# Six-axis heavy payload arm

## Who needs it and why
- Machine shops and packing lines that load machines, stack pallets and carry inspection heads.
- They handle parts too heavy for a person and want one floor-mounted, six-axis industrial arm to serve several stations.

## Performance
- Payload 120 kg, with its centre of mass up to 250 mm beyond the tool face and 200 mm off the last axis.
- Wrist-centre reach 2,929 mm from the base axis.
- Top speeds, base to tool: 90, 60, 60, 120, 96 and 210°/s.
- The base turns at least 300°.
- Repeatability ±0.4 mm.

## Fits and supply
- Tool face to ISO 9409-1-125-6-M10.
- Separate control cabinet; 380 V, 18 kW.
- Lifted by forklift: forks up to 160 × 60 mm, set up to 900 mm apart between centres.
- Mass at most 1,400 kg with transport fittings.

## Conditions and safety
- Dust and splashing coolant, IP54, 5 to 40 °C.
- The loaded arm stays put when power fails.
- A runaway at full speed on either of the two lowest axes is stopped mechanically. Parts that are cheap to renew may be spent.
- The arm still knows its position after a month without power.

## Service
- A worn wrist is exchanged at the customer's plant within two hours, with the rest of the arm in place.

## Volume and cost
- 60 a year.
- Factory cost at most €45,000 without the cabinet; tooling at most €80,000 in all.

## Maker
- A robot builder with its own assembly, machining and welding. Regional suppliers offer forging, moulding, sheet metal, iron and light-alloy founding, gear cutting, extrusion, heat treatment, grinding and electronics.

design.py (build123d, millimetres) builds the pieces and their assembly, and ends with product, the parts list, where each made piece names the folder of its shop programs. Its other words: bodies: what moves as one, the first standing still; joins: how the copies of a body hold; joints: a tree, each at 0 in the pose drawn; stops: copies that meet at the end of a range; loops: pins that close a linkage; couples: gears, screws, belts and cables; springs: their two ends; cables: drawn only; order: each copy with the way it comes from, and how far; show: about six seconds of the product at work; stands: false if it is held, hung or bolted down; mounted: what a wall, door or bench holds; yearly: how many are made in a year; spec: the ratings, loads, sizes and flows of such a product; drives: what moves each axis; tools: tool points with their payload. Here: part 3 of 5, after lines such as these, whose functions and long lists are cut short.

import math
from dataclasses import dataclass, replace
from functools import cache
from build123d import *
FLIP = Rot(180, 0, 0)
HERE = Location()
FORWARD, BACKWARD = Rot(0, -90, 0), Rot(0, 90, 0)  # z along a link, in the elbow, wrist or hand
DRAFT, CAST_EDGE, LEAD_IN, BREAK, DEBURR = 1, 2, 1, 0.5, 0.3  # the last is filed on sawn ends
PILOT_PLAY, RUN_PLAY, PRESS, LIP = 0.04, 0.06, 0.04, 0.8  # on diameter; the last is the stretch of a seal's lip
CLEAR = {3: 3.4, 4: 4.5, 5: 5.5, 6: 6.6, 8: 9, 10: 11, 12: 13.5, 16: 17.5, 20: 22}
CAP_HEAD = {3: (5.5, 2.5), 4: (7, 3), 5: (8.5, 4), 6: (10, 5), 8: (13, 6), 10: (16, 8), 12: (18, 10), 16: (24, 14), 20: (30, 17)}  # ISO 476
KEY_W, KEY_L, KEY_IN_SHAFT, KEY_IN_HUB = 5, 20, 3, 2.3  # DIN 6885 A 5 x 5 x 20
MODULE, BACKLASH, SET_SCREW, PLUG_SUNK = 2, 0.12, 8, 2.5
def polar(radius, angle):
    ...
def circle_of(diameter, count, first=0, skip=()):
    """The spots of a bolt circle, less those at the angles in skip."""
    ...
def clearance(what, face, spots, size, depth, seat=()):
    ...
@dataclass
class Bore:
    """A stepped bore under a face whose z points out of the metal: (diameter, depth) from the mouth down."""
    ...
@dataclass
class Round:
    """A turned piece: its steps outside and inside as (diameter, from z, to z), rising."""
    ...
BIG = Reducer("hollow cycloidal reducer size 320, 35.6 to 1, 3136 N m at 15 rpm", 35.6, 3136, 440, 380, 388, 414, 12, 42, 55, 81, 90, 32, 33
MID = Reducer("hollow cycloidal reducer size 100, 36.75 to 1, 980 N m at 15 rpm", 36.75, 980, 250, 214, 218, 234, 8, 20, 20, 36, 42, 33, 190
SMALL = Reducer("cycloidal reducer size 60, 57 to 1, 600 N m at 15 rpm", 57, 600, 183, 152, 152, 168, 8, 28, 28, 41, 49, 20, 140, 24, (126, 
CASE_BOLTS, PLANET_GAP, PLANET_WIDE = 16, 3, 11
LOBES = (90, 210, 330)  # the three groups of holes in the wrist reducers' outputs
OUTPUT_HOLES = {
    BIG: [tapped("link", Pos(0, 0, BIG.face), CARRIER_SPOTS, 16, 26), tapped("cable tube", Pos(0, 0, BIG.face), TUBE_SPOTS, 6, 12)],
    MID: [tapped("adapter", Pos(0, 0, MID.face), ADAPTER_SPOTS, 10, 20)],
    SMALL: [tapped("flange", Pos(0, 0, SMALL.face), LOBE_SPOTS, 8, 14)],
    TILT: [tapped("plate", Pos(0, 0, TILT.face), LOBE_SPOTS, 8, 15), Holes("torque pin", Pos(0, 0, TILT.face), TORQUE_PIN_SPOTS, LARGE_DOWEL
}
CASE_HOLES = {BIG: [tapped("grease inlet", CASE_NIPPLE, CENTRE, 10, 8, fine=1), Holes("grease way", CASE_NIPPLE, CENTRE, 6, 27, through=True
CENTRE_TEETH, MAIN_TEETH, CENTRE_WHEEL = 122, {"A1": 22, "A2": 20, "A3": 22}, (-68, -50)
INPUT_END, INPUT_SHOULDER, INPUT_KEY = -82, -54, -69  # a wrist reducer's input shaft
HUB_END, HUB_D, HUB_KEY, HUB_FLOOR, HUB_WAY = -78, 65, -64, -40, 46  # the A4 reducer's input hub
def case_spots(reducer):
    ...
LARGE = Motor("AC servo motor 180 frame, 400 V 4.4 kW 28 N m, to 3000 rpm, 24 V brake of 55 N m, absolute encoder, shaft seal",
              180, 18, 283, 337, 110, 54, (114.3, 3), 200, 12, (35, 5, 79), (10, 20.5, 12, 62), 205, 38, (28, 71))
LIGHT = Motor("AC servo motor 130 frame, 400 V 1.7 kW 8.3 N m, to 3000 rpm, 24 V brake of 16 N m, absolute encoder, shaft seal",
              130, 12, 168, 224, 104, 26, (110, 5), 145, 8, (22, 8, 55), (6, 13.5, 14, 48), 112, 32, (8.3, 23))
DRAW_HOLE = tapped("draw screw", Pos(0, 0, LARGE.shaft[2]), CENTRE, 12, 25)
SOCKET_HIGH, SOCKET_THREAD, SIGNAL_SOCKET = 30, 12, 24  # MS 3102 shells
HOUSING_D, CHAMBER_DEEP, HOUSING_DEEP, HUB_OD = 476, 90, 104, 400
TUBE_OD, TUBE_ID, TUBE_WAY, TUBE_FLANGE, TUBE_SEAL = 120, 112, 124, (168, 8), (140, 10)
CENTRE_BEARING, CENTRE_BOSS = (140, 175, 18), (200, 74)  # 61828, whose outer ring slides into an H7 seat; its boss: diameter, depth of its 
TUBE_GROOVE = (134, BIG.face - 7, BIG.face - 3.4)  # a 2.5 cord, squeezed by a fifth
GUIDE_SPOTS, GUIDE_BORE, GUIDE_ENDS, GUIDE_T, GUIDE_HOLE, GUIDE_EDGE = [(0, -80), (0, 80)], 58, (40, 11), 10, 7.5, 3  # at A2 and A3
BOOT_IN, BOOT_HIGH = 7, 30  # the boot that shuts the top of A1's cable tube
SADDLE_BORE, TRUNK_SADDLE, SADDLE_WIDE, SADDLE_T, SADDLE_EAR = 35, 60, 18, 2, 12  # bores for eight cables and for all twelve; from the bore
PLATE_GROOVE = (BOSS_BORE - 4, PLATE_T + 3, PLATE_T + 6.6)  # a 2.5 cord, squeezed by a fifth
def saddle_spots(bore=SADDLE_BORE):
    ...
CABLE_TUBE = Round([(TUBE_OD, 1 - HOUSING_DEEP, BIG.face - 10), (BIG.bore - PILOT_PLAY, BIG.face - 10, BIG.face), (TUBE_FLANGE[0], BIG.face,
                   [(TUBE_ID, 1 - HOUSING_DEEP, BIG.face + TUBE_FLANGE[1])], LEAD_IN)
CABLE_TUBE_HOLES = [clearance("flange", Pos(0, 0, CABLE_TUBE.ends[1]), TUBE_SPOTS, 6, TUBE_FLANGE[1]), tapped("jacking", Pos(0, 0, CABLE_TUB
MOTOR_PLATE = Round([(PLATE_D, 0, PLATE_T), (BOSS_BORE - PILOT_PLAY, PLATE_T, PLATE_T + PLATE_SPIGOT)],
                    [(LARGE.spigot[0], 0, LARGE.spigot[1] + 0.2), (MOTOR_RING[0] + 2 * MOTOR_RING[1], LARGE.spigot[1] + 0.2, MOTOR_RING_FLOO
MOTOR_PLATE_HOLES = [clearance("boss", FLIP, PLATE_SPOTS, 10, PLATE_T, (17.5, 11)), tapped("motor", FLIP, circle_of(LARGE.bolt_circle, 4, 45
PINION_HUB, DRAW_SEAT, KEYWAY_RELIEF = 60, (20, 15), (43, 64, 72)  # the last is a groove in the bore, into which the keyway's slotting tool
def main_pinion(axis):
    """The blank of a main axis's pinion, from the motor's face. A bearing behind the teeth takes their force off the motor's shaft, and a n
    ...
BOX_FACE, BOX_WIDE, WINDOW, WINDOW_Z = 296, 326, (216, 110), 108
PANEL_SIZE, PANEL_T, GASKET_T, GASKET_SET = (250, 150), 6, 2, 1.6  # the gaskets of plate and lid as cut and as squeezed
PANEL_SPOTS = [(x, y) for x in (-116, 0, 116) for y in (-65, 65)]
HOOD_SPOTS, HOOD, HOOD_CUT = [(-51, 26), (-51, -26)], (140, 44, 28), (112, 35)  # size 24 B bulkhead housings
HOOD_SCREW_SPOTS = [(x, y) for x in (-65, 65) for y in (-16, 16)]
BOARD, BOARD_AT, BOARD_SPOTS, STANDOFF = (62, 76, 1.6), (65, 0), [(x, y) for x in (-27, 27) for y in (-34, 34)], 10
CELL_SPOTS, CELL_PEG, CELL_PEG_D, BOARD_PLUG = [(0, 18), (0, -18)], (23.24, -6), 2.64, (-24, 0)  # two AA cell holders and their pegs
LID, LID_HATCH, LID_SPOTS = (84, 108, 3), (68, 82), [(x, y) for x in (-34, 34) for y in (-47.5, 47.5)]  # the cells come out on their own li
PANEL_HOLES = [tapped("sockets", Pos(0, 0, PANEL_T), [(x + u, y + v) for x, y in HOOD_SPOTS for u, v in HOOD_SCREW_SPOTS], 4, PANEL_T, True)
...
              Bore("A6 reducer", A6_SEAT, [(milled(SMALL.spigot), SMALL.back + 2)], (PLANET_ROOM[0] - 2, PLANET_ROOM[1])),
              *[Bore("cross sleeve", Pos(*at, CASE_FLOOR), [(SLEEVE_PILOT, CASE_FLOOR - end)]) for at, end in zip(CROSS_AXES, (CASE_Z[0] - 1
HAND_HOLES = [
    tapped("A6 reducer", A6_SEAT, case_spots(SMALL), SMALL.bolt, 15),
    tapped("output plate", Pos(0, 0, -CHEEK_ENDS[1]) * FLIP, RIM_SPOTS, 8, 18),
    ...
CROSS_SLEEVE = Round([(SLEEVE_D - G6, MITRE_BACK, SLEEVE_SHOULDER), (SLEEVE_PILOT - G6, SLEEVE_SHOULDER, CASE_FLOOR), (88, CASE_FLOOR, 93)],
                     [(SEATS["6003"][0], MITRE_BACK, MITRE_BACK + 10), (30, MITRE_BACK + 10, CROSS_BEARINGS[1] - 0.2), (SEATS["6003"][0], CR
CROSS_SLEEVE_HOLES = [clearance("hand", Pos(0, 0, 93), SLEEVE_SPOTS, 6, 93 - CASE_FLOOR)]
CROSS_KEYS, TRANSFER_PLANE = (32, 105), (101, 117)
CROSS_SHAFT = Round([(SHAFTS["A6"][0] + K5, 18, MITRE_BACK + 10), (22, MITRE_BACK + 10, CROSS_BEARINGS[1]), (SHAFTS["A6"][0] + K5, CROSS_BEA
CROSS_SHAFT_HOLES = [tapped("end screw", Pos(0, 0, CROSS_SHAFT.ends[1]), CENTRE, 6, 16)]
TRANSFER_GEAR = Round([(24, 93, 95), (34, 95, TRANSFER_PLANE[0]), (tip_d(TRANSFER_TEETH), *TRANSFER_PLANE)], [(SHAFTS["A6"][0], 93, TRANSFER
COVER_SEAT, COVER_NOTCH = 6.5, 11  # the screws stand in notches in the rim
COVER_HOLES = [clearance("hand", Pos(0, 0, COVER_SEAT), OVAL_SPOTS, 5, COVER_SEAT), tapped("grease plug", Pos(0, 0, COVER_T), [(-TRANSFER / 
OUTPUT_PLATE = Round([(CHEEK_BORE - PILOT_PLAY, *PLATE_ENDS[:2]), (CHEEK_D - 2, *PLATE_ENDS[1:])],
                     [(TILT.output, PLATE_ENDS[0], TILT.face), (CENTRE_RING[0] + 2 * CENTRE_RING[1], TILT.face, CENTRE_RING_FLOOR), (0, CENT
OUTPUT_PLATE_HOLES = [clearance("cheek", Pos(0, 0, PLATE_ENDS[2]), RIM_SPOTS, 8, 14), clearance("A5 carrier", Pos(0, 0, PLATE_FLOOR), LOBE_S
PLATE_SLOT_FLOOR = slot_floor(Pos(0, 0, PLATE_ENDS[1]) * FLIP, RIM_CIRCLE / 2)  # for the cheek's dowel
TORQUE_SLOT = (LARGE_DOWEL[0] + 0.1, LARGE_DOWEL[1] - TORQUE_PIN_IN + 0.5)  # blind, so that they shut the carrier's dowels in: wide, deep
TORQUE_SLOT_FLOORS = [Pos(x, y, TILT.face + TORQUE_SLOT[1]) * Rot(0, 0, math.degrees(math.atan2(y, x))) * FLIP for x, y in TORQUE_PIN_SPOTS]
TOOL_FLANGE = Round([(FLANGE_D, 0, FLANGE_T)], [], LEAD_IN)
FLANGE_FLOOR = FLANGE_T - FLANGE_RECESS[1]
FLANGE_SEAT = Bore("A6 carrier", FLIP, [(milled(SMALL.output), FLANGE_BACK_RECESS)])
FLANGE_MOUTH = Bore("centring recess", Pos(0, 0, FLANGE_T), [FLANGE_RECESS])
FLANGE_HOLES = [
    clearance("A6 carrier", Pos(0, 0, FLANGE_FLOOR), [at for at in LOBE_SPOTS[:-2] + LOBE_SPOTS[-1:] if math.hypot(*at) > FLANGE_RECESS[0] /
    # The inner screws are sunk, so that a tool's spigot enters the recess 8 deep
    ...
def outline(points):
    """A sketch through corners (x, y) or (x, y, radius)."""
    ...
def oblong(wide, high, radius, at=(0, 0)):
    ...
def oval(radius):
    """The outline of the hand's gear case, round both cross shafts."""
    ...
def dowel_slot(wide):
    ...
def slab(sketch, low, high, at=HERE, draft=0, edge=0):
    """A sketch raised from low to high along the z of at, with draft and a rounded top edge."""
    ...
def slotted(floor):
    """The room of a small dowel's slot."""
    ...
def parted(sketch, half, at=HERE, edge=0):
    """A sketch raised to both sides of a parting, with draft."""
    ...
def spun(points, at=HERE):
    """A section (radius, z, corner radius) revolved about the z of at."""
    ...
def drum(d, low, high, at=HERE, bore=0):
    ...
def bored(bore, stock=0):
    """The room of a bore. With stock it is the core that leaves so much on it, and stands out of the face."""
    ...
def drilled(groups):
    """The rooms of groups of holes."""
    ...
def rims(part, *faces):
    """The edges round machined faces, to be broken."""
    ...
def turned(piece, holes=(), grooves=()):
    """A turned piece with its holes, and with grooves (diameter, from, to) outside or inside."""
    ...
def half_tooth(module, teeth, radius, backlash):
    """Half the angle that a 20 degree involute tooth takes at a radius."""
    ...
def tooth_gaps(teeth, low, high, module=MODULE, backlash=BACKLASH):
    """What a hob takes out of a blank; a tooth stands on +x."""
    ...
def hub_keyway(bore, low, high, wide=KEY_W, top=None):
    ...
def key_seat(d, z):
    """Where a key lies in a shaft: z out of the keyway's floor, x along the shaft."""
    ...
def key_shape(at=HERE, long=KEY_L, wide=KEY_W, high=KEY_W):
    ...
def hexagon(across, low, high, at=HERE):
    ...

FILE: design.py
@cache
def wrist_skin(stock=0):
    front, back = WRIST_FLANGE
    (near, far), seat = DRUM_ENDS, WRIST_CIRCLE / 2 - SCREW_SEAT
    with BuildSketch() as side:
        Circle(NECK_HALF)
        Rectangle(front - SEAT_RELIEF, 2 * NECK_HALF, align=(Align.MIN, Align.CENTER))
    with BuildPart() as part:
        add(slab(side.sketch, *NECK_SIDES, edge=5))
        add(spun([(0, 104), (52, 108, 20), (BARREL_R - 4, 140, 40), (BARREL_R, front - 10, 4), (seat, front - SEAT_RELIEF), *[(seat, front)] * (not stock),
                  (WRIST_FLANGE_D / 2, front - stock / 2), (WRIST_FLANGE_D / 2, back + stock), (0, back + stock)], BACKWARD))
        add(spun([(0, near - 2), (DRUM_D / 2, near, 6), (DRUM_D / 2, far - DRUM_LIP[1] - 3), (DRUM_LIP[0] / 2, far - DRUM_LIP[1]), (DRUM_LIP[0] / 2, far), (0, far)], FLIP))
        add(drum(MARK_BOSS[0], NECK_SIDES[1] - 8, MARK_BOSS[1], Pos(MARK_X, 0)))
    return part.part


def wrist_rooms(stock=0):
    with BuildPart() as mitres:
        add([drum(MITRE_ROOM, PLANET_ROOM[1] - A5_FACE - 2, MITRE_ROOM / 2 + 1), drum(MITRE_ROOM + 1, 20, 62, BACKWARD)])
        add(spun(SEAL_BOSS), mode=Mode.SUBTRACT)
    return [mitres.part, *[bored(bore, stock) for bore in WRIST_BORES]]


def make_wrist_body():
    with BuildPart() as part:
        add(wrist_skin())
        chamfer(rims(part, *[Pos(x, 0, 0) * BACKWARD for x in WRIST_FLANGE]), BREAK)
        for room in wrist_rooms():
            add(room, mode=Mode.SUBTRACT)
        add(drilled(WRIST_HOLES), mode=Mode.SUBTRACT)
        add(slotted(WRIST_SLOT_FLOOR), mode=Mode.SUBTRACT)
    return part.part


@cache
def hand_skin(stock=0):
    radius, floor = MITRE_BOX
    with BuildPart() as part:
        add(parted(outline(BRIDGE_PLAN), BRIDGE_HALF, Rot(90, 0, 0), 5))
        add(spun([(0, CHEEK_ENDS[0]), (CHEEK_D / 2, CHEEK_ENDS[0], 3), (CHEEK_D / 2, CHEEK_ENDS[1] + stock), (0, CHEEK_ENDS[1] + stock)], FLIP))
        add(slab(oval(OVAL_R), -CASE_Z[1] - stock, -CASE_Z[0], FLIP, edge=5))
        add(slab(outline([(-150, -radius), (radius - TRANSFER, -radius, radius - 1), (radius - TRANSFER, radius, radius - 1), (-150, radius)]), -CASE_Z[0] - 6, -floor, FLIP, edge=6))
        add(spun([(0, -30), (A6_BOSS / 2, -30, CAST_EDGE), (A6_BOSS / 2, stock), (0, stock)], A6_SEAT))
        add(parted(outline([(OVAL_R - 14, -26), (MARK_X + 16, -7, 6), (MARK_X + 16, 7, 6), (OVAL_R - 14, 26)]), MARK_EAR[1] / 2, Pos(0, 0, MARK_EAR[0] - MARK_EAR[1] / 2), CAST_EDGE))
    return part.part


def hand_rooms(stock=0):
    return [slab(oval(CASE_ROOM), CASE_FLOOR + stock, CASE_Z[1] + 2 * stock), drum(64, MITRE_BOX[1] + 10, MITRE_BACK + 6, Pos(-TRANSFER, 0)),
            drum(62, TRANSFER + 10 - A6_FACE, -SMALL.back - 4, A6_SEAT), *[bored(bore, stock) for bore in HAND_BORES]]


def make_hand():
    with BuildPart() as part:
        add(hand_skin())
        chamfer(rims(part, HAND_BORES[0].face, A6_SEAT, Pos(0, 0, CASE_Z[1])), BREAK)
        for room in hand_rooms():
            add(room, mode=Mode.SUBTRACT)
        add(drilled(HAND_HOLES), mode=Mode.SUBTRACT)
    return part.part


# ================================================================ base fittings and stops
def make_fork_pocket():
    wide, high, wall, corner = POCKET
    with BuildPart() as part:
        with BuildSketch(Plane.YZ):
            RectangleRounded(wide, high, corner)
            Rectangle(wide + 2 * POCKET_SEAM[1], POCKET_SEAM[0])
            RectangleRounded(wide - 2 * wall, high - 2 * wall, corner - wall, mode=Mode.SUBTRACT)
        extrude(amount=POCKET_LONG / 2, both=True)
        chamfer(part.faces().filter_by(Axis.X).edges(), DEBURR)
    return part.part


def make_pocket_bar():
    with BuildPart() as part:
        Box(BAR_LONG, *BAR, align=(Align.MIN, Align.CENTER, Align.MIN))
        add(drilled(BAR_HOLES), mode=Mode.SUBTRACT)
    return part.part


def connector_plate_flat():
    with BuildSketch() as flat:
        RectangleRounded(*PANEL_SIZE, 6)
        with Locations(PANEL_SPOTS):
            Circle(CLEAR[6] / 2, mode=Mode.SUBTRACT)
        with Locations(HOOD_SPOTS):
            RectangleRounded(*HOOD_CUT, 3, mode=Mode.SUBTRACT)
        with Locations(BOARD_AT):
            RectangleRounded(*LID_HATCH, 3, mode=Mode.SUBTRACT)
    return flat.sketch


def make_connector_plate():
    with BuildPart() as part:
        extrude(connector_plate_flat(), PANEL_T)
        add(drilled(PANEL_HOLES), mode=Mode.SUBTRACT)
    return part.part


def gasket_flat(outside, opening, spots, size):
    with BuildSketch() as flat:
        RectangleRounded(*outside, 6)
        RectangleRounded(*opening, mode=Mode.SUBTRACT)
        with Locations(spots):
            Circle(CLEAR[size] / 2, mode=Mode.SUBTRACT)
    return flat.sketch


def plate_gasket_flat():
    return gasket_flat(PANEL_SIZE, (*WINDOW, 10), PANEL_SPOTS, 6)


def make_plate_gasket():
    with BuildPart() as part:
        extrude(plate_gasket_flat(), GASKET_T)
    return part.part


def lid_gasket_flat():
    return gasket_flat(LID[:2], (*LID_HATCH, 3), LID_SPOTS, 4)


def make_lid_gasket():
    with BuildPart() as part:
        extrude(lid_gasket_flat(), GASKET_T)
    return part.part


def harness_bracket_flat():
    with BuildSketch() as flat:
        Rectangle(*BRACKET, align=(Align.CENTER, Align.MIN))
        fillet(flat.vertices().group_by(Axis.Y)[-1], 5)
    return flat.sketch


def make_harness_bracket():
    with BuildPart() as part:
        extrude(harness_bracket_flat(), PANEL_T)
        add(drilled(BRACKET_HOLES), mode=Mode.SUBTRACT)
    return part.part


def battery_lid_flat():
    with BuildSketch() as flat:
        RectangleRounded(*LID[:2], 6)
        for spots, size in ((LID_SPOTS, 4), (BOARD_SPOTS, 3)):
            with Locations(spots):
                Circle(CLEAR[size] / 2, mode=Mode.SUBTRACT)
    return flat.sketch


def make_battery_lid():
    with BuildPart() as part:
        extrude(battery_lid_flat(), LID[2])
    return part.part


def make_battery_board():
    with BuildPart() as part:
        with BuildSketch():
            Rectangle(*BOARD[:2])
            with Locations(BOARD_SPOTS):
                Circle(1.6, mode=Mode.SUBTRACT)
            with Locations([(x + end * CELL_PEG[0], y + end * CELL_PEG[1]) for x, y in CELL_SPOTS for end in (-1, 1)]):
                Circle(CELL_PEG_D / 2, mode=Mode.SUBTRACT)
        extrude(amount=BOARD[2])
    return part.part

def a1_stop_front():
    wide, foot, *_ = A1_STOP_BODY
    return oblong(wide, A1_STOP_BLADE[1] - foot, 3, (0, (A1_STOP_BLADE[1] + foot) / 2))


def make_a1_stop():
    (wide, foot, top, long), (blade, tip), (spigot, _) = A1_STOP_BODY, A1_STOP_BLADE, CRUSH_SPIGOT
    half = [(long / 2, foot), (long / 2, top), (blade / 2, top, A1_STOP_ROOT), (blade / 2, tip)]
    with BuildPart() as part:
        extrude(a1_stop_front(), long / 2, both=True)
        add(slab(outline(half + [(-z, *rest) for z, *rest in half[::-1]]), -wide, wide, FORWARD), mode=Mode.INTERSECT)
        add(turned(Round([(spigot, -A1_STOP_HALF, A1_STOP_HALF)])))
        add(bored(A1_STOP_BORE), mode=Mode.SUBTRACT)
    return part.part


def make_stop_rod():
    return turned(STOP_ROD, STOP_ROD_HOLES)


def make_crush_tube():
    d, wall, long = CRUSH_TUBE
    with BuildPart() as part:
        add(drum(d, 0, long, bore=d - 2 * wall))
        add(drilled(CRUSH_TUBE_HOLES), mode=Mode.SUBTRACT)
    return part.part


def dog_flank(side):
    """What is milled off one side of the dog; its +x points at A1's axis."""
    return Pos(0, side * DOG_THICK / 2) * Rot(0, 0, -side * DOG_FLANK) * oblong(DOG_D + 26, 28, 11, (0, side * 14))


def make_stop_dog():
    with BuildPart() as part:
        add(turned(DOG))
        add([slab(dog_flank(side), 0, DOG_OUT) for side in (-1, 1)], mode=Mode.SUBTRACT)
    return part.part


def stop_plan(stop):
    return outline(stop.handed(stop.tail + STOP_HEAD)[::stop.hand])


def stop_notches(stop):
    """Round each screw's head, open to the nearer side."""
    places = [(Pos(u, v) * Rot(0, 0, math.degrees(math.atan2(v, u)) + 180 * (math.hypot(u, v) < 248)), STOP_NOTCH[size]) for size, spots in stop.screws.items() for u, v in stop.handed(spots)]
    return [at * oblong(2 * wide, wide, wide / 2 - 0.5, (wide / 2, 0)) for at, wide in places]


def buffer_step(stop):
    """Seen from above: what is milled off the head for the buffer."""
    back, toward = stop.buffer.position, Plane(stop.buffer).z_dir
    return Pos(back.X, back.Y) * Rot(0, 0, math.degrees(math.atan2(toward.Y, toward.X))) * oblong(BUFFER[2] + 2, BUFFER[0] + 56, 11, (BUFFER[2] / 2 + 1, 0))


def stop_block(stop):
    with BuildPart() as part:
        extrude(stop_plan(stop), STOP_HIGH, dir=(0, 0, 1))
        add(slab(buffer_step(stop), STOP_HIGH - BUFFER[1], STOP_HIGH), mode=Mode.SUBTRACT)
        add([slab(notch, STOP_SEAT, STOP_HIGH) for notch in stop_notches(stop)] + drilled(stop.holes), mode=Mode.SUBTRACT)
        add(slotted(stop.clock_slot), mode=Mode.SUBTRACT)
    return part.part


def make_forward_stop():
    return stop_block(STOPS["Forward stop"])


def make_rear_stop():
    return stop_block(STOPS["Rear stop"])


def make_buffer_pad():
    with BuildPart() as part:
        with BuildSketch():
            RectangleRounded(*BUFFER[:2], 3)
        extrude(amount=BUFFER[2])
        add(drilled(BUFFER_HOLES), mode=Mode.SUBTRACT)
    return part.part


# ================================================================ drive parts
def make_cable_tube():
    return turned(CABLE_TUBE, CABLE_TUBE_HOLES, [(*TUBE_GROOVE, False)])


def harness_guide_flat():
    hub, end = GUIDE_ENDS
    slope = math.degrees(math.asin((hub - end) / GUIDE_SPOTS[1][1]))
    (u, v), (s, t) = polar(hub, slope), polar(end, slope)
    with BuildSketch() as flat:
        Circle(hub)
        with Locations(GUIDE_SPOTS):
            Circle(end)
        for side, (_, y) in zip((-1, 1), GUIDE_SPOTS):
            Polygon((-side * u, side * v), (side * u, side * v), (side * s, y + side * t), (-side * s, y + side * t), align=None)
        Circle(GUIDE_BORE / 2, mode=Mode.SUBTRACT)
        with Locations(GUIDE_SPOTS):
            Circle(GUIDE_HOLE / 2, mode=Mode.SUBTRACT)
    return flat.sketch


def make_harness_guide():
    with BuildPart() as part:
        extrude(harness_guide_flat(), GUIDE_T)
        chamfer(part.edges().filter_by(GeomType.CIRCLE).filter_by(lambda e: abs(e.radius - GUIDE_BORE / 2) < 0.01), GUIDE_EDGE)
    return part.part


def make_motor_plate():
    return turned(MOTOR_PLATE, MOTOR_PLATE_HOLES, [(*PLATE_GROOVE, False)])


def teeth_of(blank, teeth):
    """From and to: the step of a gear's blank that takes the teeth."""
    return next(ends for d, *ends in blank.outside if d == tip_d(teeth))


def gear(blank, teeth, keyway, holes=(), grooves=()):
    low, high = teeth_of(blank, teeth)
    with BuildPart() as part:
        add(turned(blank, holes, grooves))
        add(tooth_gaps(teeth, low, high), mode=Mode.SUBTRACT)
        add(keyway, mode=Mode.SUBTRACT)
    return part.part


def keyed_gear(blank, teeth, holes=()):
    return gear(blank, teeth, hub_keyway(min(blank.inside)[0], *blank.ends), holes)


def motor_keyway(m, blank):
    """A pinion's keyway for its motor's key: width, top's radius, from, to."""
    wide, top, *_ = m.key
    return wide, top + 0.3, blank.ends[0], KEYWAY_RELIEF[1] + 2 if m is LARGE else blank.ends[1]


def pinion(m, blank, teeth, holes=()):
    wide, top, low, high = motor_keyway(m, blank)
    return gear(blank, teeth, hub_keyway(m.shaft[0], low, high, wide, top), holes, [(*KEYWAY_RELIEF, True)] * (m is LARGE))


def make_a1_pinion():
    return pinion(LARGE, main_pinion("A1"), MAIN_TEETH["A1"])


def make_a2_pinion():
    return pinion(LARGE, main_pinion("A2"), MAIN_TEETH["A2"])


def make_a3_pinion():
    return pinion(LARGE, main_pinion("A3"), MAIN_TEETH["A3"])


def make_a4_pinion():
    return pinion(LIGHT, wrist_pinion("A4"), WRIST_TEETH["A4"][0], [PINION_SCREW])


def make_a5_pinion():
    return pinion(LIGHT, wrist_pinion("A5"), WRIST_TEETH["A5"][0], [PINION_SCREW])


def make_a6_pinion():
    return pinion(LIGHT, wrist_pinion("A6"), WRIST_TEETH["A6"][0], [PINION_SCREW])


def make_a4_wheel():
    return keyed_gear(WHEELS["A4"], WRIST_TEETH["A4"][1], [WHEEL_SCREWS["A4"]])


def make_a5_wheel():
    return keyed_gear(WHEELS["A5"], WRIST_TEETH["A5"][1], [WHEEL_SCREWS["A5"]])


def make_a6_wheel():
    return keyed_gear(WHEELS["A6"], WRIST_TEETH["A6"][1], [WHEEL_SCREWS["A6"]])


def make_transfer_gear():
    return keyed_gear(TRANSFER_GEAR, TRANSFER_TEETH)


def long_shaft(axis):
    d, bore, start, end, keys = SHAFTS[axis]
    with BuildPart() as part:
        add(drum(d, start, end, bore=bore))
        chamfer(part.edges().filter_by(GeomType.CIRCLE).sort_by(SortBy.RADIUS)[-2:], BREAK)
        add([drum(2 * d, low, high, bore=seat) for seat, low, high in bond_seats(axis, SHAFT_BEARINGS)], mode=Mode.SUBTRACT)
        add([key_shape(key_seat(d, z)) for z in keys] + drilled(SHAFT_HOLES[axis]), mode=Mode.SUBTRACT)
    return part.part


def make_outer_shaft():
    return long_shaft("A4")


def make_middle_shaft():
    return long_shaft("A5")


def make_inner_shaft():
    return long_shaft("A6")


def spline_outline(axis):
    """The corners of a coupling's broach, whose teeth stand on a core a little under the bore."""
    teeth, core = SPLINE_TEETH[axis], COUPLINGS[axis].inside[-1][0] / 2 - 0.1
    radii = (core, SPLINE_MODULE * (teeth + 0.9) / 2, SPLINE_MODULE * (teeth + 2.4) / 2)
    return [polar(r, 360 * k / teeth + side * half_tooth(SPLINE_MODULE, teeth, r, 0)) for k in range(teeth) for side in (-1, 1) for r in radii[::-side]]


def coupling(axis):
    with BuildPart() as part:
        add(turned(COUPLINGS[axis]))
        add(slab(outline(spline_outline(axis)), *COUPLINGS[axis].inside[-1][1:]), mode=Mode.SUBTRACT)
    return part.part


def make_middle_coupling():
    return coupling("A5")


def make_inner_coupling():
    return coupling("A6")


def stub(axis):
    blank, d = stub_blank(axis), SHAFTS[axis][0]
    with BuildPart() as part:
        add(turned(blank, grooves=[(*seat, False) for seat in bond_seats(axis, STUB_BEARINGS)]))
        add(tooth_gaps(SPLINE_TEETH[axis], *blank.outside[0][1:], SPLINE_MODULE, SPLINE_PLAY), mode=Mode.SUBTRACT)
        add(key_shape(key_seat(d, STUB_KEYS[axis])), mode=Mode.SUBTRACT)
    return part.part


def make_middle_stub():
    return stub("A5")


def make_inner_stub():
    return stub("A6")


def make_steady_pin():
    return turned(STEADY_PIN)


def make_cross_shaft():
    with BuildPart() as part:
        add(turned(CROSS_SHAFT, CROSS_SHAFT_HOLES))
        add([key_shape(key_seat(SHAFTS["A6"][0], z)) for z in CROSS_KEYS], mode=Mode.SUBTRACT)
    return part.part


def make_cross_sleeve():
    return turned(CROSS_SLEEVE, CROSS_SLEEVE_HOLES)


def make_bearing_sleeve():
    return turned(BEARING_SLEEVE, BEARING_SLEEVE_HOLES)


def make_wrist_adapter():
    return turned(ADAPTER, ADAPTER_HOLES)


def make_output_plate():
    with BuildPart() as part:
        add(turned(OUTPUT_PLATE, OUTPUT_PLATE_HOLES))
        add([slab(dowel_slot(TORQUE_SLOT[0]), 0, TORQUE_SLOT[1], floor) for floor in TORQUE_SLOT_FLOORS], mode=Mode.SUBTRACT)
        add(slotted(PLATE_SLOT_FLOOR), mode=Mode.SUBTRACT)
    return part.part


def cover_notches():
    places = [Pos(x, y) * Rot(0, 0, math.copysign(90, y) if y else 180 * (x < 0)) for x, y in OVAL_SPOTS]
    return [at * oblong(2 * COVER_NOTCH, COVER_NOTCH, COVER_NOTCH / 2 - 0.5, (COVER_NOTCH / 2, 0)) for at in places]


def make_oval_cover():
    with BuildPart() as part:
        extrude(oval(OVAL_R), COVER_T)
        chamfer(part.faces().sort_by(Axis.Z)[-1].edges(), LEAD_IN)
        add([slab(notch, COVER_SEAT, COVER_T) for notch in cover_notches()] + drilled(COVER_HOLES), mode=Mode.SUBTRACT)
    return part.part


def flange_recess():
    """The centring recess with its three pockets for the screws."""
    at, radius, blend = FLANGE_LOBE
    with BuildSketch() as recess:
        Circle(FLANGE_RECESS[0] / 2)
        with Locations([polar(at, a) for a in LOBES]):
            Circle(radius)
        fillet([v for v in recess.vertices() if abs(math.hypot(v.X, v.Y) - FLANGE_RECESS[0] / 2) < 0.01 and any(abs(math.dist((v.X, v.Y), polar(at, a)) - radius) < 0.01 for a in LOBES)], blend)
    return recess.sketch


def make_tool_flange():
    with BuildPart() as part:
        add(turned(TOOL_FLANGE))
        add(slab(flange_recess(), FLANGE_FLOOR, FLANGE_T), mode=Mode.SUBTRACT)
        add([bored(FLANGE_SEAT), bored(FLANGE_MOUTH)], mode=Mode.SUBTRACT)
        add(drilled(FLANGE_HOLES), mode=Mode.SUBTRACT)
    return part.part


# ================================================================ balancer
def eye_plan(eye):
    ring, _, long, wide = eye
    with BuildSketch() as plan:
        Circle(ring / 2)
        Rectangle(long, wide, align=(Align.MIN, Align.CENTER))
        fillet([v for v in plan.vertices() if 0 < v.X < long - 1 and abs(v.Y) > 1], 11)
    return plan.sketch


def eye_bore(size):
    return Bore("bush", Pos(0, 0, size[1] / 2), [(BUSH[0], size[1])])


def eye(size, holes=()):
    with BuildPart() as part:
        extrude(eye_plan(size), size[1] / 2, both=True)
        add(bored(eye_bore(size)), mode=Mode.SUBTRACT)
        if holes:
            add(drilled(holes), mode=Mode.SUBTRACT)
    return part.part


def make_rear_eye():
    return eye(REAR_EYE, REAR_EYE_PORT)


def make_rod_eye():
    return eye(ROD_EYE, ROD_EYE_HOLES)


def make_barrel_cap():
    return turned(BARREL_CAP, CAP_HOLES)


def make_barrel():
    return turned(BARREL)


def block_front():
    with BuildSketch() as front:
        Circle(BLOCK_ROUND / 2)
        with Locations((0, (TOWER_TOP + BLOCK_SIDE[0][1]) / 2)):
            Rectangle(TOWER_T, TOWER_TOP - BLOCK_SIDE[0][1] + 2)
        fillet([v for v in front.vertices() if abs(v.Y) < BLOCK_ROUND / 2 and abs(abs(v.X) - TOWER_T / 2) < 0.01], BLOCK_BLEND)
    return front.sketch


def make_head_block():
    with BuildPart() as part:
        add(slab(outline(BLOCK_SIDE), -BLOCK_ROUND, BLOCK_ROUND, FORWARD))
        add(slab(block_front(), *BLOCK_ENDS), mode=Mode.INTERSECT)
        for room in [bored(bore) for bore in BLOCK_BORES] + drilled(BLOCK_HOLES):
            add(room, mode=Mode.SUBTRACT)
    return part.part


def make_gland():
    return turned(GLAND, GLAND_HOLES, [(*GLAND_GROOVE, False), (*ROD_SEAL, True)])


def make_piston():
    return turned(PISTON, grooves=[(*PISTON_GROOVE, False), (*ROD_RING, True)])


def make_piston_rod():
    with BuildPart() as part:
        add(turned(PISTON_ROD, ROD_HOLES))
        add([slab(oblong(4, ROD_D, 0, (side * (ROD_FLATS[0] / 2 + 2), 0)), *ROD_FLATS[1:]) for side in (-1, 1)], mode=Mode.SUBTRACT)
    return part.part


def make_rod_pin():
    return turned(ROD_PIN, ROD_PIN_HOLES)


def make_pin_cover():
    return turned(PIN_COVER, PIN_COVER_HOLES)


def make_pivot_pin():
    return turned(PIVOT_PIN, PIVOT_PIN_HOLES)


def make_pivot_cap():
    return turned(PIVOT_CAP, PIVOT_CAP_HOLES)


# ================================================================ bought: reducers
def disc_span(r):
    first, thick = r.discs[:2]
    return first, first + 2 * thick + 2


def pin_circle(r):
    return r.race[1] / 2 - 0.7 * r.discs[4]


def crank_spots(r, first=30):
    return circle_of(r.cranks[0], 3, first)


def planet_plane(r):
    return -r.back - PLANET_GAP - PLANET_WIDE, -r.back - PLANET_GAP


def seal_seat(r):
    return r.output - LIP, r.body - (r.body - r.output) / 2, disc_span(r)[1] + r.race[2] + 3, r.nose


def case_ring_groove(r):
    return r.spigot - 3.2, -8, -5.2


def reducer_case(r):
    low, high = disc_span(r)
    race, pins, (_, seal, seal_z, _) = r.race[1] / 2, pin_circle(r), seal_seat(r)
    spigot, (groove, groove_low, groove_high) = (r.spigot - PILOT_PLAY) / 2, case_ring_groove(r)
    with BuildPart() as part:
        add(spun([(race, -r.back), (spigot - 1, -r.back), (spigot, 1 - r.back), (spigot, groove_low), (groove / 2, groove_low), (groove / 2, groove_high), (spigot, groove_high), (spigot, 0),
                  (r.od / 2, 0), (r.od / 2, r.ring), (r.body / 2, r.ring), (r.body / 2, r.nose), (seal / 2, r.nose), (seal / 2, seal_z), (race, seal_z), (race, high + 2), (pins, high + 2), (pins, low - 2), (race, low - 2)]))
        with Locations((0, 0, (low + high) / 2)):
            with PolarLocations(pins, r.discs[2] + 1):
                Cylinder(r.discs[4] / 2, high - low)
        if r.boss > r.ring:
            boss = outline([(r.body / 2 - 2, -21), (r.od / 2 - 1, -13), (r.od / 2 - 1, 13), (r.body / 2 - 2, 21)])
            add([slab(boss, r.ring, r.boss, Rot(0, 0, 360 * k / CASE_BOLTS)) for k in range(CASE_BOLTS)])
        add(drilled([clearance("housing", Pos(0, 0, r.boss), case_spots(r), r.bolt, r.boss), *CASE_HOLES[r]]), mode=Mode.SUBTRACT)
    return part.part


def eccentric_d(r):
    return 1.75 * r.cranks[1]


def reducer_carrier(r):
    """Output flange and hold flange, joined by three posts that pass through the discs."""
    low, high = disc_span(r)
    race, output, shoulder = r.race[0] / 2, (r.output - PILOT_PLAY) / 2, high + r.race[2] + 2
    with BuildPart() as part:
        add(drum(r.race[0], 2 - r.back, low - 2, bore=r.bore))
        add(spun([(r.bore / 2, high + 2), (race, high + 2), (race, shoulder), (output, shoulder), (output, r.face - 1), (output - 1, r.face), (r.bore / 2, r.face)]))
        add([drum(eccentric_d(r) - 2 * r.discs[3] - 1, low - 3, high + 3, Pos(*at)) for at in crank_spots(r, 90)])
        add([drum(r.cranks[1], -r.back, high + 8, Pos(*at)) for at in crank_spots(r)] + drilled(OUTPUT_HOLES[r]), mode=Mode.SUBTRACT)
    return part.part


def reducer_disc(r):
    """A cycloid disc."""
    _, thick, lobes, throw, pin = r.discs
    pins, circle, points = lobes + 1, pin_circle(r), []
    for k in range(8 * lobes):
        t = 2 * math.pi * k / (8 * lobes)
        centre = Vector(circle * math.cos(t) - throw * math.cos(pins * t), circle * math.sin(t) - throw * math.sin(pins * t))
        normal = Vector(circle * math.cos(t) - throw * pins * math.cos(pins * t), circle * math.sin(t) - throw * pins * math.sin(pins * t)).normalized()
        points.append(centre - normal * (pin / 2 + 0.25))
    with BuildPart() as part:
        with BuildSketch():
            with BuildLine():
                for k in range(0, len(points), 2):
                    ThreePointArc(points[k - 1], points[k], points[k + 1])
            make_face()
            Circle(r.bore / 2 + throw + 1, mode=Mode.SUBTRACT)
            with PolarLocations(r.cranks[0] / 2, 6, 30):
                Circle(eccentric_d(r) / 2 + 0.05, mode=Mode.SUBTRACT)
        extrude(amount=thick)
    return part.part


def reducer_crank(r):
    """A crankshaft with its two eccentric bearings and its planet, whose teeth are left plain"""
    (low, high), (_, thick, _, throw, _) = disc_span(r), r.discs
    with BuildPart() as part:
        add(drum(r.cranks[1], planet_plane(r)[0], high + 7))
        add(drum(r.cranks[0] - r.cranks[2] - 1, *planet_plane(r)))
        add([drum(eccentric_d(r), low, low + thick, Pos(throw, 0)), drum(eccentric_d(r), high - thick, high, Pos(-throw, 0))])
    return part.part


def race_rings(bore, outside, wide):
    """A ball bearing's inner ring, and its outer ring with the row of balls as a torus."""
    pitch, ball = (bore + outside) / 4, min((outside - bore) / 3.6, 0.7 * wide)
    rings = []
    for low, high, mode, groove in ((bore / 2, pitch - 0.35 * ball, Mode.SUBTRACT, 0.1), (pitch + 0.35 * ball, outside / 2, Mode.ADD, 0)):
        with BuildPart() as ring:
            with BuildSketch(Plane.XZ):
                with Locations(((low + high) / 2, wide / 2)):
                    Rectangle(high - low, wide)
                chamfer(vertices(), 0.4)
                with Locations((pitch, wide / 2)):
                    Circle(ball / 2 + groove, mode=mode)
            revolve(axis=Axis.Z)
        rings.append(ring.part)
    return rings


def whole_bearing(bore, outside, wide):
    """A bearing inside a bought unit, in one piece"""
    pitch, ball = (bore + outside) / 4, min((outside - bore) / 3.6, 0.7 * wide)
    with BuildPart() as part:
        with BuildSketch(Plane.XZ):
            with Locations((pitch, wide / 2)):
                Rectangle((outside - bore) / 2, wide)
                Rectangle(0.7 * ball, wide, mode=Mode.SUBTRACT)
                Circle(ball / 2)
        revolve(axis=Axis.Z)
    return part.part


def lip_seal(bore, outside, low, high):
    inner, outer, web = bore / 2, outside / 2, min(2, (outside - bore) / 7)
    return spun([(inner + web / 2, high), (outer, high), (outer, low), (outer - web, low), (outer - web, high - web), (inner + 1.5 * web, high - web), (inner + web, low + 1), (inner, low + 1), (inner, low + 2)])


def ring_seal(bore, outside, low, high):
    """An O-ring or piston seal as it lies squeezed in its groove."""
    corner = min((outside - bore) / 2, high - low) / 2.5
    return spun([(bore / 2, low, corner), (outside / 2, low, corner), (outside / 2, high, corner), (bore / 2, high, corner)])

def make_centre_gear():
    """The large reducer's input: the wheel that the motor drives, and the sun, whose teeth are left plain."""
    bore, journal, shoulder = TUBE_OD + 3, CENTRE_BEARING[0] / 2, CENTRE_BEARING[2] - CHAMBER_DEEP
    with BuildPart() as part:
        add(spun([(bore / 2, 1 - CHAMBER_DEEP), (journal - 1, 1 - CHAMBER_DEEP), (journal, 2 - CHAMBER_DEEP), (journal, shoulder), (journal + 5, shoulder), (journal + 5, CENTRE_WHEEL[0]), (tip_d(CENTRE_TEETH) / 2, CENTRE_WHEEL[0]), (tip_d(CENTRE_TEETH) / 2, CENTRE_WHEEL[1]), (BIG.cranks[2] / 2, CENTRE_WHEEL[1]),
                  (BIG.cranks[2] / 2, 1 - BIG.back), (BIG.bore / 2 - 0.03, 1 - BIG.back), (BIG.bore / 2 - 0.03, -6), (bore / 2, -6)]))
        add(tooth_gaps(CENTRE_TEETH, *CENTRE_WHEEL), mode=Mode.SUBTRACT)
    return part.part


def make_a4_input_hub():
    shaft, sun = SHAFTS["A4"][0] - PRESS / 2, planet_plane(MID)[0] - 1
    with BuildPart() as part:
        add(spun([(shaft / 2, HUB_END + LEAD_IN), (shaft / 2 + LEAD_IN, HUB_END), (HUB_D / 2 - LEAD_IN, HUB_END), (HUB_D / 2, HUB_END + LEAD_IN), (HUB_D / 2, sun), (MID.cranks[2] / 2, sun), (MID.cranks[2] / 2, 1 - MID.back), (MID.bore / 2 - 0.03, 1 - MID.back),
                  (MID.bore / 2 - 0.03, -17), (HUB_WAY / 2, -17), (HUB_WAY / 2, HUB_FLOOR), (shaft / 2, HUB_FLOOR)]))
        add(hub_keyway(shaft, HUB_END, HUB_KEY + KEY_L / 2 + 2), mode=Mode.SUBTRACT)
    return part.part


def input_shaft(r):
    """A wrist reducer's input."""
    d, sun = SHAFTS["A6"][0], planet_plane(r)[0] - 1
    with BuildPart() as part:
        add(spun([(0, INPUT_END), (d / 2 - 0.5, INPUT_END), (d / 2, INPUT_END + 0.5), (d / 2, INPUT_SHOULDER), (12, INPUT_SHOULDER), (12, sun), (r.cranks[2] / 2, sun),
                  (r.cranks[2] / 2, 1 - r.back), (r.bore / 2 - 0.03, 1 - r.back), (r.bore / 2 - 0.03, r.nose), (0, r.nose)]))
        add(key_shape(key_seat(d, INPUT_KEY)), mode=Mode.SUBTRACT)
    return part.part


# ================================================================ bought: motors and plugs
def motor_room(m):
    """Inside a motor: the stator's diameter and ends, the brake's ends, the bearings' size and places"""
    bearing = (m.shaft[0] + 5, 2 * m.shaft[0] + 10, m.flange)
    return 0.86 * m.frame, (-0.68 * m.body, -m.flange - 8), (-m.body + m.flange + 4, -0.72 * m.body), bearing, (-m.flange - 3, 2 - m.body)


def motor_seal(m):
    """The lip seal that keeps the gears' grease out of a motor: bore, outside, from, to"""
    return m.shaft[0] + 5 - LIP, m.shaft[0] + 20, -2.5, m.spigot[1]


def motor_sockets(m):
    """The ends of the power socket and of the encoder's, z outward."""
    return [Pos(0, m.frame / 2 + SOCKET_HIGH, -m.socket) * Rot(-90, 0, 0), Pos(0, m.cap / 2 + SOCKET_HIGH, -(m.body + m.length) / 2) * Rot(-90, 0, 0)]


def motor_frame(m):
    half, corner = m.frame / 2, m.bolt_circle / 2 * math.sqrt(0.5)
    notch, (room, _, _, bearing, seats) = corner - 0.75 * CAP_HEAD[m.bolt][0], motor_room(m)
    with BuildSketch() as body:
        RegularPolygon(half, 4, major_radius=False, rotation=45)
        for k in range(4):
            add(Rot(0, 0, 90 * k) * outline([(notch, half + 1), (notch, notch + 8), (notch + 8, notch), (half + 1, notch), (half + 1, half + 1)]), mode=Mode.SUBTRACT)
    with BuildPart() as part:
        add(slab(oblong(m.frame, m.frame, 14), -m.flange, 0))
        add(drum(m.spigot[0] - PILOT_PLAY, 0, m.spigot[1]))
        add(slab(body.sketch, -m.body, -m.flange))
        add(slab(oblong(m.cap, m.cap, m.cap_corner), m.body, m.length, FLIP, edge=4))
        ribs = [slab(oblong(4, 3, 1, (half, side * (notch - k))), -m.body + 22, -m.flange - 14, Rot(0, 0, 90 * q)) for q in range(4) for side in (-1, 1) for k in (5, 12)]
        add(ribs, mode=Mode.SUBTRACT)
        for at, shell in zip(motor_sockets(m), (m.shell, SIGNAL_SOCKET)):
            add(slab(oblong(shell + 12, shell + 12, 4), -SOCKET_HIGH - 6, -SOCKET_THREAD - 5, at))
            add(drum(shell, -SOCKET_THREAD - 5, 0, at))
        add([drum(room, seats[1] + bearing[2], seats[0]), drum(m.shaft[0] + 8, -m.length + 20, m.spigot[1]), drum(m.cap - 16, 5 - m.length, -m.body - 3)], mode=Mode.SUBTRACT)
        add([drum(bearing[1], z, z + bearing[2]) for z in seats] + [drum(*motor_seal(m)[1:])], mode=Mode.SUBTRACT)
        add(drilled([clearance("seat", HERE, circle_of(m.bolt_circle, 4, 45), m.bolt, m.flange)]), mode=Mode.SUBTRACT)
    return part.part


def motor_stator(m):
    """Laminations with their twelve slots, and the end windings."""
    room, (low, high), *_ = motor_room(m)
    bore = 0.56 * room
    with BuildPart() as part:
        add(drum(room, low + 14, high - 14, bore=bore))
        add([slab(oblong(room / 10, 4, 1, (bore / 2, 0)), low, high, Rot(0, 0, 30 * k)) for k in range(12)], mode=Mode.SUBTRACT)
        add([ring_seal(bore + room / 10 + 2, room - 12, z, z + 18) for z in (low, high - 18)])
    return part.part


def motor_rotor(m):
    room, (low, high), _, bearing, _ = motor_room(m)
    (d, shoulder, end), (wide, top, start, stop) = m.shaft, m.key
    journal, magnets = (bearing[0] - RUN_PLAY) / 2, 0.28 * room - 1
    with BuildPart() as part:
        add(spun([(0, 24 - m.length), (5, 24 - m.length), (5, -m.body), (journal, -m.body), (journal, low + 14), (magnets, low + 14), (magnets, high - 14), (journal, high - 14),
                  (journal, shoulder), (d / 2, shoulder), (d / 2, end - 1), (d / 2 - 1, end), (0, end)]))
        add(key_shape(Pos(top - wide, 0, (start + stop) / 2) * BACKWARD, stop - start, wide, wide))
        if m is LARGE:
            add(drilled([DRAW_HOLE]), mode=Mode.SUBTRACT)
    return part.part


def motor_brake(m):
    """Magnet body, armature and friction disc of the spring-applied brake."""
    room, _, (low, high), bearing, _ = motor_room(m)
    inner = bearing[0] / 2 + 0.5
    return spun([(inner + 8, low), (room / 2, low), (room / 2, high - 12), (room / 2 - 12, high - 12), (room / 2 - 12, high - 8), (room / 2 - 6, high - 8), (room / 2 - 6, high), (inner, high), (inner, high - 12), (inner + 8, high - 12)])


def motor_encoder(m):
    """The encoder's housing and board, on the tail of the shaft."""
    with BuildPart() as part:
        add(drum(58, 20 - m.length, -m.body - 3, bore=10.1))
        add(drum(m.cap - 24, 18.4 - m.length, 20 - m.length))
        with Locations((0, 0, 17.4 - m.length)):
            with PolarLocations(22, 3):
                Box(12, 12, 2)
    return part.part


def plug_exit(shell):
    """Where the cable leaves an angled plug, z along the cable."""
    return Pos(1.7 * shell, 0, 1.7 * shell) * BACKWARD


def angled_plug(shell):
    """MS 3108: coupling nut, shell, elbow and cable clamp."""
    r, bend, high = shell / 2, 0.6 * shell, 1.7 * shell
    with BuildPart() as part:
        add(spun([(r, -SOCKET_THREAD), (r + 4, -SOCKET_THREAD), (r + 4, 6), (r + 1, 8), (r + 1, 14), (r + 2.5, 15), (r + 2.5, 22), (r - 3, 24), (r - 3, high - bend), (0, high - bend), (0, 0), (r, 0)]))
        with BuildSketch(Plane.XY.offset(high - bend)):
            Circle(r - 3)
        revolve(axis=Axis((bend, 0, high - bend), (0, 1, 0)), revolution_arc=90)
        add(spun([(0, bend - high), (r - 3, bend - high), (r - 3, -20), (r, -19), (r, -10), (r - 3, -8), (r - 3, 0), (0, 0)], plug_exit(shell)))
    return part.part


def make_harness_socket():
    """A bulkhead housing with its insert; z = 0 on the plate."""
    with BuildPart() as part:
        add(slab(oblong(*HOOD[:2], 4), 0, 4))
        add(slab(oblong(HOOD_CUT[0] + 7, HOOD[1] - 1, 5), 4, HOOD[2]))
        add(slab(oblong(HOOD_CUT[0] - 2, HOOD_CUT[1] - 2, 3), -14, 0))
        add(slab(oblong(HOOD_CUT[0], HOOD_CUT[1], 3), 14, HOOD[2]), mode=Mode.SUBTRACT)
        add(drilled([clearance("plate", Pos(0, 0, 4), HOOD_SCREW_SPOTS, 4, 4)]), mode=Mode.SUBTRACT)
    return part.part


def harness_saddle(bore):
    with BuildPart() as part:
        with BuildSketch(Plane.XZ):
            Rectangle(bore + 2 * SADDLE_EAR + 14, SADDLE_T, align=(Align.CENTER, Align.MIN))
            for radius, mode in ((bore / 2 + SADDLE_T, Mode.ADD), (bore / 2, Mode.SUBTRACT)):
                add(outline([(-radius, 0), (radius, 0), (radius, radius + bore / 2, radius - 0.1), (-radius, radius + bore / 2, radius - 0.1)]), mode=mode)
        extrude(amount=SADDLE_WIDE / 2, both=True)
        add(drilled([clearance("link", Pos(0, 0, SADDLE_T), saddle_spots(bore), 6, SADDLE_T)]), mode=Mode.SUBTRACT)
    return part.part


def make_earth_lug():
    with BuildPart() as part:
        add(drum(12, 0, 1, bore=6.4))
        add(slab(oblong(20, 6, 1, (14, 0)), 0, 1))
        add(drum(6, 12, 24, Pos(0, 0, 3.2) * BACKWARD))
    return part.part


def make_standoff():
    with BuildPart() as part:
        add(hexagon(5.5, 0, STANDOFF))
        add(drum(3, 0, STANDOFF), mode=Mode.SUBTRACT)
    return part.part


# ================================================================ bought: gears, fittings, fasteners
def mitre_screw(hub, bore, back):
    return set_screw_hole(hub, bore, back - 6)


def mitre_gear(size, bore, hub, back, seat=None):
    """A straight mitre gear. Its cones meet at the origin, its hub lies toward +z, a tooth and the keyway on +x.
    seat: the diameter and the width of a bearing seat in the toe end of the bore."""
    module, teeth, face = size
    pitch, slope = module * teeth / 2, math.sqrt(0.5)
    flank = [(step * module, half_tooth(module, teeth / slope, pitch / slope + step * module, 0.25) / slope) for step in (-1.25, -0.5, 0, 0.5, 1)]
    rim = [polar((pitch + rise * slope) / (pitch - rise * slope), 360 * k / teeth + side * angle) for k in range(teeth) for side in (-1, 1) for rise, angle in flank[::-side]]
    toe = 1 - face * slope / pitch
    over, under = [(pitch + rise * module * slope, pitch - rise * module * slope) for rise in (1.5, -2.2)]
    mouth = (seat[0] if seat else bore) / 2
    ledge = [(r, MITRE_BACK + seat[1]) for r in (bore / 2, mouth)] if seat else []
    with BuildPart() as part:
        for z in (pitch / 3, back + 1):
            with BuildSketch(Plane.XY.offset(z)):
                Polygon(*[(x * z, y * z) for x, y in rim], align=None)
        loft(ruled=True)
        add(spun([(mouth, toe * under[1]), (toe * under[0], toe * under[1]), (toe * over[0], toe * over[1]), over, under, (hub / 2, under[1]), (hub / 2, back), (bore / 2, back), *ledge]), mode=Mode.INTERSECT)
        add([hub_keyway(bore, 0, back), *drilled([mitre_screw(hub, bore, back)])], mode=Mode.SUBTRACT)
    return part.part


def make_accumulator():
    """A diaphragm accumulator; z = 0 on the block, the shell toward +z."""
    r, end = GAS_D / 2, GAS_NECK + GAS_LONG
    with BuildPart() as part:
        add(spun([(4, -18), (9, -18), (9, 0), (24, 0), (24, GAS_NECK - 6), (r, GAS_NECK + 12, 52), (r, end - 10, 52), (19, end + 2), (19, end + 20, 4), (0, end + 20),
                  (0, end - 7), (r - 9, end - 18, 45), (r - 9, GAS_NECK + 20, 45), (4, GAS_NECK + 1)]))
        add([hexagon(50, 2, 14) - drum(8, 0, 16), ring_seal(GAS_D - 3, GAS_D + 2, GAS_SEAM - 3, GAS_SEAM + 3)])
    return part.part


def make_gauge():
    with BuildPart() as part:
        add(spun([(0, -14), (7, -14), (7, 8), (31, 8), (31, 30), (33.5, 30), (33.5, 37, 2), (28, 37), (28, 33), (0, 33)]))
        add(hexagon(19, 0, 8))
        add([drum(8, 33, 35), slab(outline([(-8, -1.5), (24, -0.5), (24, 0.5), (-8, 1.5)]), 33, 34, Rot(0, 0, 200))])
        add([slab(oblong(5 - 2 * (k % 2), 0.8, 0, (24 + k % 2, 0)), 32.6, 33, Rot(0, 0, -45 + 270 * k / 16)) for k in range(17)], mode=Mode.SUBTRACT)
    return part.part


def valve(across, long, square=False):
    """A screw-in valve with a hexagon, and a cap or a square body."""
    with BuildPart() as part:
        add(drum(14, -14, 0))
        add([hexagon(19, 0, 8), drum(15, 8, long / 3), slab(oblong(across, across, 2), long / 3, long) if square else hexagon(across, long / 3, long)])
        add(drum(5, -14, long / 3), mode=Mode.SUBTRACT)
    return part.part


def make_breather():
    with BuildPart() as part:
        add([drum(10, -8, 0), hexagon(13, 0, 5), spun([(0, 5), (6, 5), (4.5, 15, 1), (0, 15)])])
        add(drum(5, -8, 12), mode=Mode.SUBTRACT)
    return part.part


def bellows_span():
    return GLAND.outside[2][1], BALANCER_LONG - ROD_EYE[2]


def make_bellows():
    long, cuff, wall = bellows_span()[1] - bellows_span()[0], 12, 1.5
    step = (long - 2 * cuff - 8) / (2 * BELLOWS_FOLDS)
    folds = [(BELLOWS_D / 2 - (0 if k % 2 else 12), cuff + 4 + k * step) for k in range(2 * BELLOWS_FOLDS + 1)]
    band = [(3, 0), (3, 2), (4, 2), (4, cuff - 2), (3, cuff - 2), (3, cuff)]
    collar, rod = (0.97 * d / 2 for d in (GLAND.outside[2][0], ROD_D))  # the cuffs are stretched on
    return spun([(collar, 0), *[(collar + r, z) for r, z in band], *folds, *[(rod + r, long - z) for r, z in band[::-1]], (rod, long), (rod, long - cuff - wall),
                 *[(r - 2 * wall, z - (wall if k == 0 else -wall if k == 2 * BELLOWS_FOLDS else 0)) for k, (r, z) in enumerate(folds[::-1])], (collar, cuff + wall)])


GREASE_NIPPLE_D = 10  # thread, major diameter
GREASE_NIPPLE_DEEP = 5.5  # length of the thread
GREASE_NIPPLE_AF = 11  # hexagon, across flats
GREASE_NIPPLE_BODY = 3  # height of the hexagon
GREASE_NIPPLE_ANGLE = 0  # the head's lean from the thread's axis
GREASE_NIPPLE_Z = 3  # height at which the head's axis leaves the thread's
GREASE_NIPPLE_OUT = 0  # along the head's axis to its foot
GREASE_NIPPLE_HEAD = 6.5  # diameter of the head's bead, which the coupler grips


def make_grease_nipple_nipple():
    lean = math.radians(GREASE_NIPPLE_ANGLE)
    along = (math.sin(lean), 0, math.cos(lean))
    with BuildPart() as nipple:
        Cylinder(GREASE_NIPPLE_D / 2, GREASE_NIPPLE_DEEP, align=(Align.CENTER, Align.CENTER, Align.MAX))
        chamfer(nipple.edges().group_by(Axis.Z)[0], 0.6)
        with BuildSketch():
            RegularPolygon(GREASE_NIPPLE_AF / 2, 6, major_radius=False, rotation=30)  # a flat faces +x
        extrude(amount=GREASE_NIPPLE_BODY)
        with BuildSketch(Plane(origin=(0, 0, GREASE_NIPPLE_Z), x_dir=(along[2], 0, -along[0]), z_dir=(0, -1, 0))):  # half the head
            f = GREASE_NIPPLE_OUT
            Polygon((0, 0), (3, 0), (3, f), (2.45, f + 1.4), (2.45, f + 2.8), (GREASE_NIPPLE_HEAD / 2, f + 3.8), (GREASE_NIPPLE_HEAD / 2, f + 4.9), (1.6, f + 7.5), (0, f + 7.5), align=None)
        revolve(axis=Axis((0, 0, GREASE_NIPPLE_Z), along))
        with Locations(Plane(origin=(0, 0, GREASE_NIPPLE_Z), x_dir=(along[2], 0, -along[0]), z_dir=along).offset(GREASE_NIPPLE_OUT + 7.5)):
            Cylinder(1, 1, mode=Mode.SUBTRACT)
            with Locations((0, 0, -0.9)):
                Sphere(0.9)  # the ball that closes it
        with Locations((0, 0, -GREASE_NIPPLE_DEEP)):
            Cylinder(1.25, GREASE_NIPPLE_DEEP + GREASE_NIPPLE_Z, align=(Align.CENTER, Align.CENTER, Align.MIN), mode=Mode.SUBTRACT)
    return nipple.part


def make_nipple_cap():
    """Stretched over the bead of a grease nipple."""
    return spun([(3.05, 5), (6, 5), (6, 7), (4.5, 7), (4.5, 14, 1.5), (0, 14), (0, 12), (3.05, 12)])


def make_tube_boot():
    """Its skirt is squeezed into the way, and its neck closes round the bundle's sleeve; z = 0 on the floor of the well."""
    skirt, neck = (TUBE_WAY + LIP) / 2, TRUNK_SADDLE / 2
    return spun([(skirt - 1, -BOOT_IN), (skirt, 1 - BOOT_IN), (skirt, 0), (neck + 3, BOOT_HIGH - 8), (neck + 3, BOOT_HIGH), (neck, BOOT_HIGH), (neck, BOOT_HIGH - 10), (skirt - 5, -1), (skirt - 5, -BOOT_IN)])


WRAPPED_BUSH_BORE = PIN_D  # shaft diameter
WRAPPED_BUSH_OD, WRAPPED_BUSH_L = BUSH  # housing bore, length
WRAPPED_BUSH_WALL = (WRAPPED_BUSH_OD - WRAPPED_BUSH_BORE) / 2
WRAPPED_BUSH_CH = 1  # length of the 20 degree lead-in outside


def make_wrapped_bush_bush():
    lead = WRAPPED_BUSH_CH * math.tan(math.radians(20))
    with BuildPart() as bush:
        Cylinder(WRAPPED_BUSH_OD / 2, WRAPPED_BUSH_L, align=(Align.CENTER, Align.CENTER, Align.MIN))
        chamfer(bush.edges().filter_by(GeomType.CIRCLE), WRAPPED_BUSH_CH, lead, reference=bush.faces().filter_by(GeomType.CYLINDER)[0])
        Cylinder(WRAPPED_BUSH_BORE / 2, 3 * WRAPPED_BUSH_L, mode=Mode.SUBTRACT)
        chamfer(bush.edges().filter_by(GeomType.CIRCLE).filter_by(lambda e: abs(e.radius - WRAPPED_BUSH_BORE / 2) < 0.01), 0.2 * WRAPPED_BUSH_WALL)
        with Locations((WRAPPED_BUSH_OD / 2, 0, 0)):
            Box(WRAPPED_BUSH_OD, 0.1 + 0.008 * WRAPPED_BUSH_OD, 3 * WRAPPED_BUSH_L, mode=Mode.SUBTRACT)  # the joint, on the unloaded side
        add(drum(8, 0, WRAPPED_BUSH_OD, Pos(0, 0, WRAPPED_BUSH_L / 2) * Rot(90, 0, 0)), mode=Mode.SUBTRACT)  # the grease hole
    return bush.part


ROD_SEAL_ID = 36  # rod diameter
ROD_SEAL_OD = 46  # groove diameter
ROD_SEAL_H = 7  # height of the seal


def make_rod_seal_seal():
    r, w = ROD_SEAL_ID / 2, (ROD_SEAL_OD - ROD_SEAL_ID) / 2
    m = r + w / 2
    with BuildPart() as seal:
        with BuildSketch(Plane.XZ):
            with BuildLine():  # heel, outer lip, the open U, inner lip; the flanks stand back behind the lips
                Polyline((m, 0.55 * ROD_SEAL_H), (m - 0.2 * w, ROD_SEAL_H), (r + 0.12 * w, ROD_SEAL_H), (r, 0.82 * ROD_SEAL_H), (r + 0.05 * w, 0.4 * ROD_SEAL_H), (r + 0.02 * w, 0.06 * ROD_SEAL_H), (r + 0.07 * w, 0),
                         (r + 0.93 * w, 0), (r + 0.98 * w, 0.06 * ROD_SEAL_H), (r + 0.95 * w, 0.4 * ROD_SEAL_H), (r + w, 0.82 * ROD_SEAL_H), (r + 0.88 * w, ROD_SEAL_H), (m + 0.2 * w, ROD_SEAL_H), (m, 0.55 * ROD_SEAL_H))
            make_face()
            fillet(vertices().sort_by(lambda v: abs(v.X - m) + abs(v.Z - 0.55 * ROD_SEAL_H))[0], 0.1 * w)
        revolve(axis=Axis.Z)
    return seal.part


def make_screw_plug():
    """M10 x 1, with a seal ring held under its head."""
    with BuildPart() as part:
        add([drum(10, -8, 0), drum(14, 0, 3)])
        add(hexagon(5, -2, 3), mode=Mode.SUBTRACT)
    return part.part


def make_taper_plug():
    """DIN 906, M10 x 1."""
    with BuildPart() as part:
        add(drum(10, -8, 0))
        add(hexagon(5, -4, 0), mode=Mode.SUBTRACT)
    return part.part


def cap_screw(size, long):
    head, key = CAP_HEAD[size]
    with BuildPart() as part:
        add(spun([(0, -long), (size / 2 - 0.5, -long), (size / 2, 0.5 - long), (size / 2, 0), (head / 2, 0), (head / 2, 0.9 * size), (head / 2 - 0.1 * size, size), (0, size)]))
        add(hexagon(key, 0.45 * size, size), mode=Mode.SUBTRACT)
    return part.part


def dowel_pin(d, long):
    with BuildPart() as part:
        Cylinder(d / 2, long, align=(Align.CENTER, Align.CENTER, Align.MIN))
        chamfer(part.edges().filter_by(GeomType.CIRCLE), d / 10)
    return part.part


def make_set_screw():
    with BuildPart() as part:
        add(spun([(0, -SET_SCREW), (2, -SET_SCREW), (3, 1 - SET_SCREW), (3, 0), (0, 0)]))
        add(hexagon(3, -3, 0), mode=Mode.SUBTRACT)
    return part.part


# ================================================================ the pieces
YEARLY, EFFICIENCY = 60, 0.78
GREY, DARK, BLACK, BRIGHT = "#c8c9c0 paint", "#3b3c37 paint", "#1d1e1b paint", "bright steel"
IRON, CAST_ALU, ALU = "ductile iron", "aluminium A356", "aluminium 6061-T6"
MILD, WELDABLE, SHAFT_STEEL, SHAFTING, GEAR_STEEL = "mild steel S235", "structural steel S355", "steel C45", "hardened shaft steel", "case-hardening steel 16MnCr5"
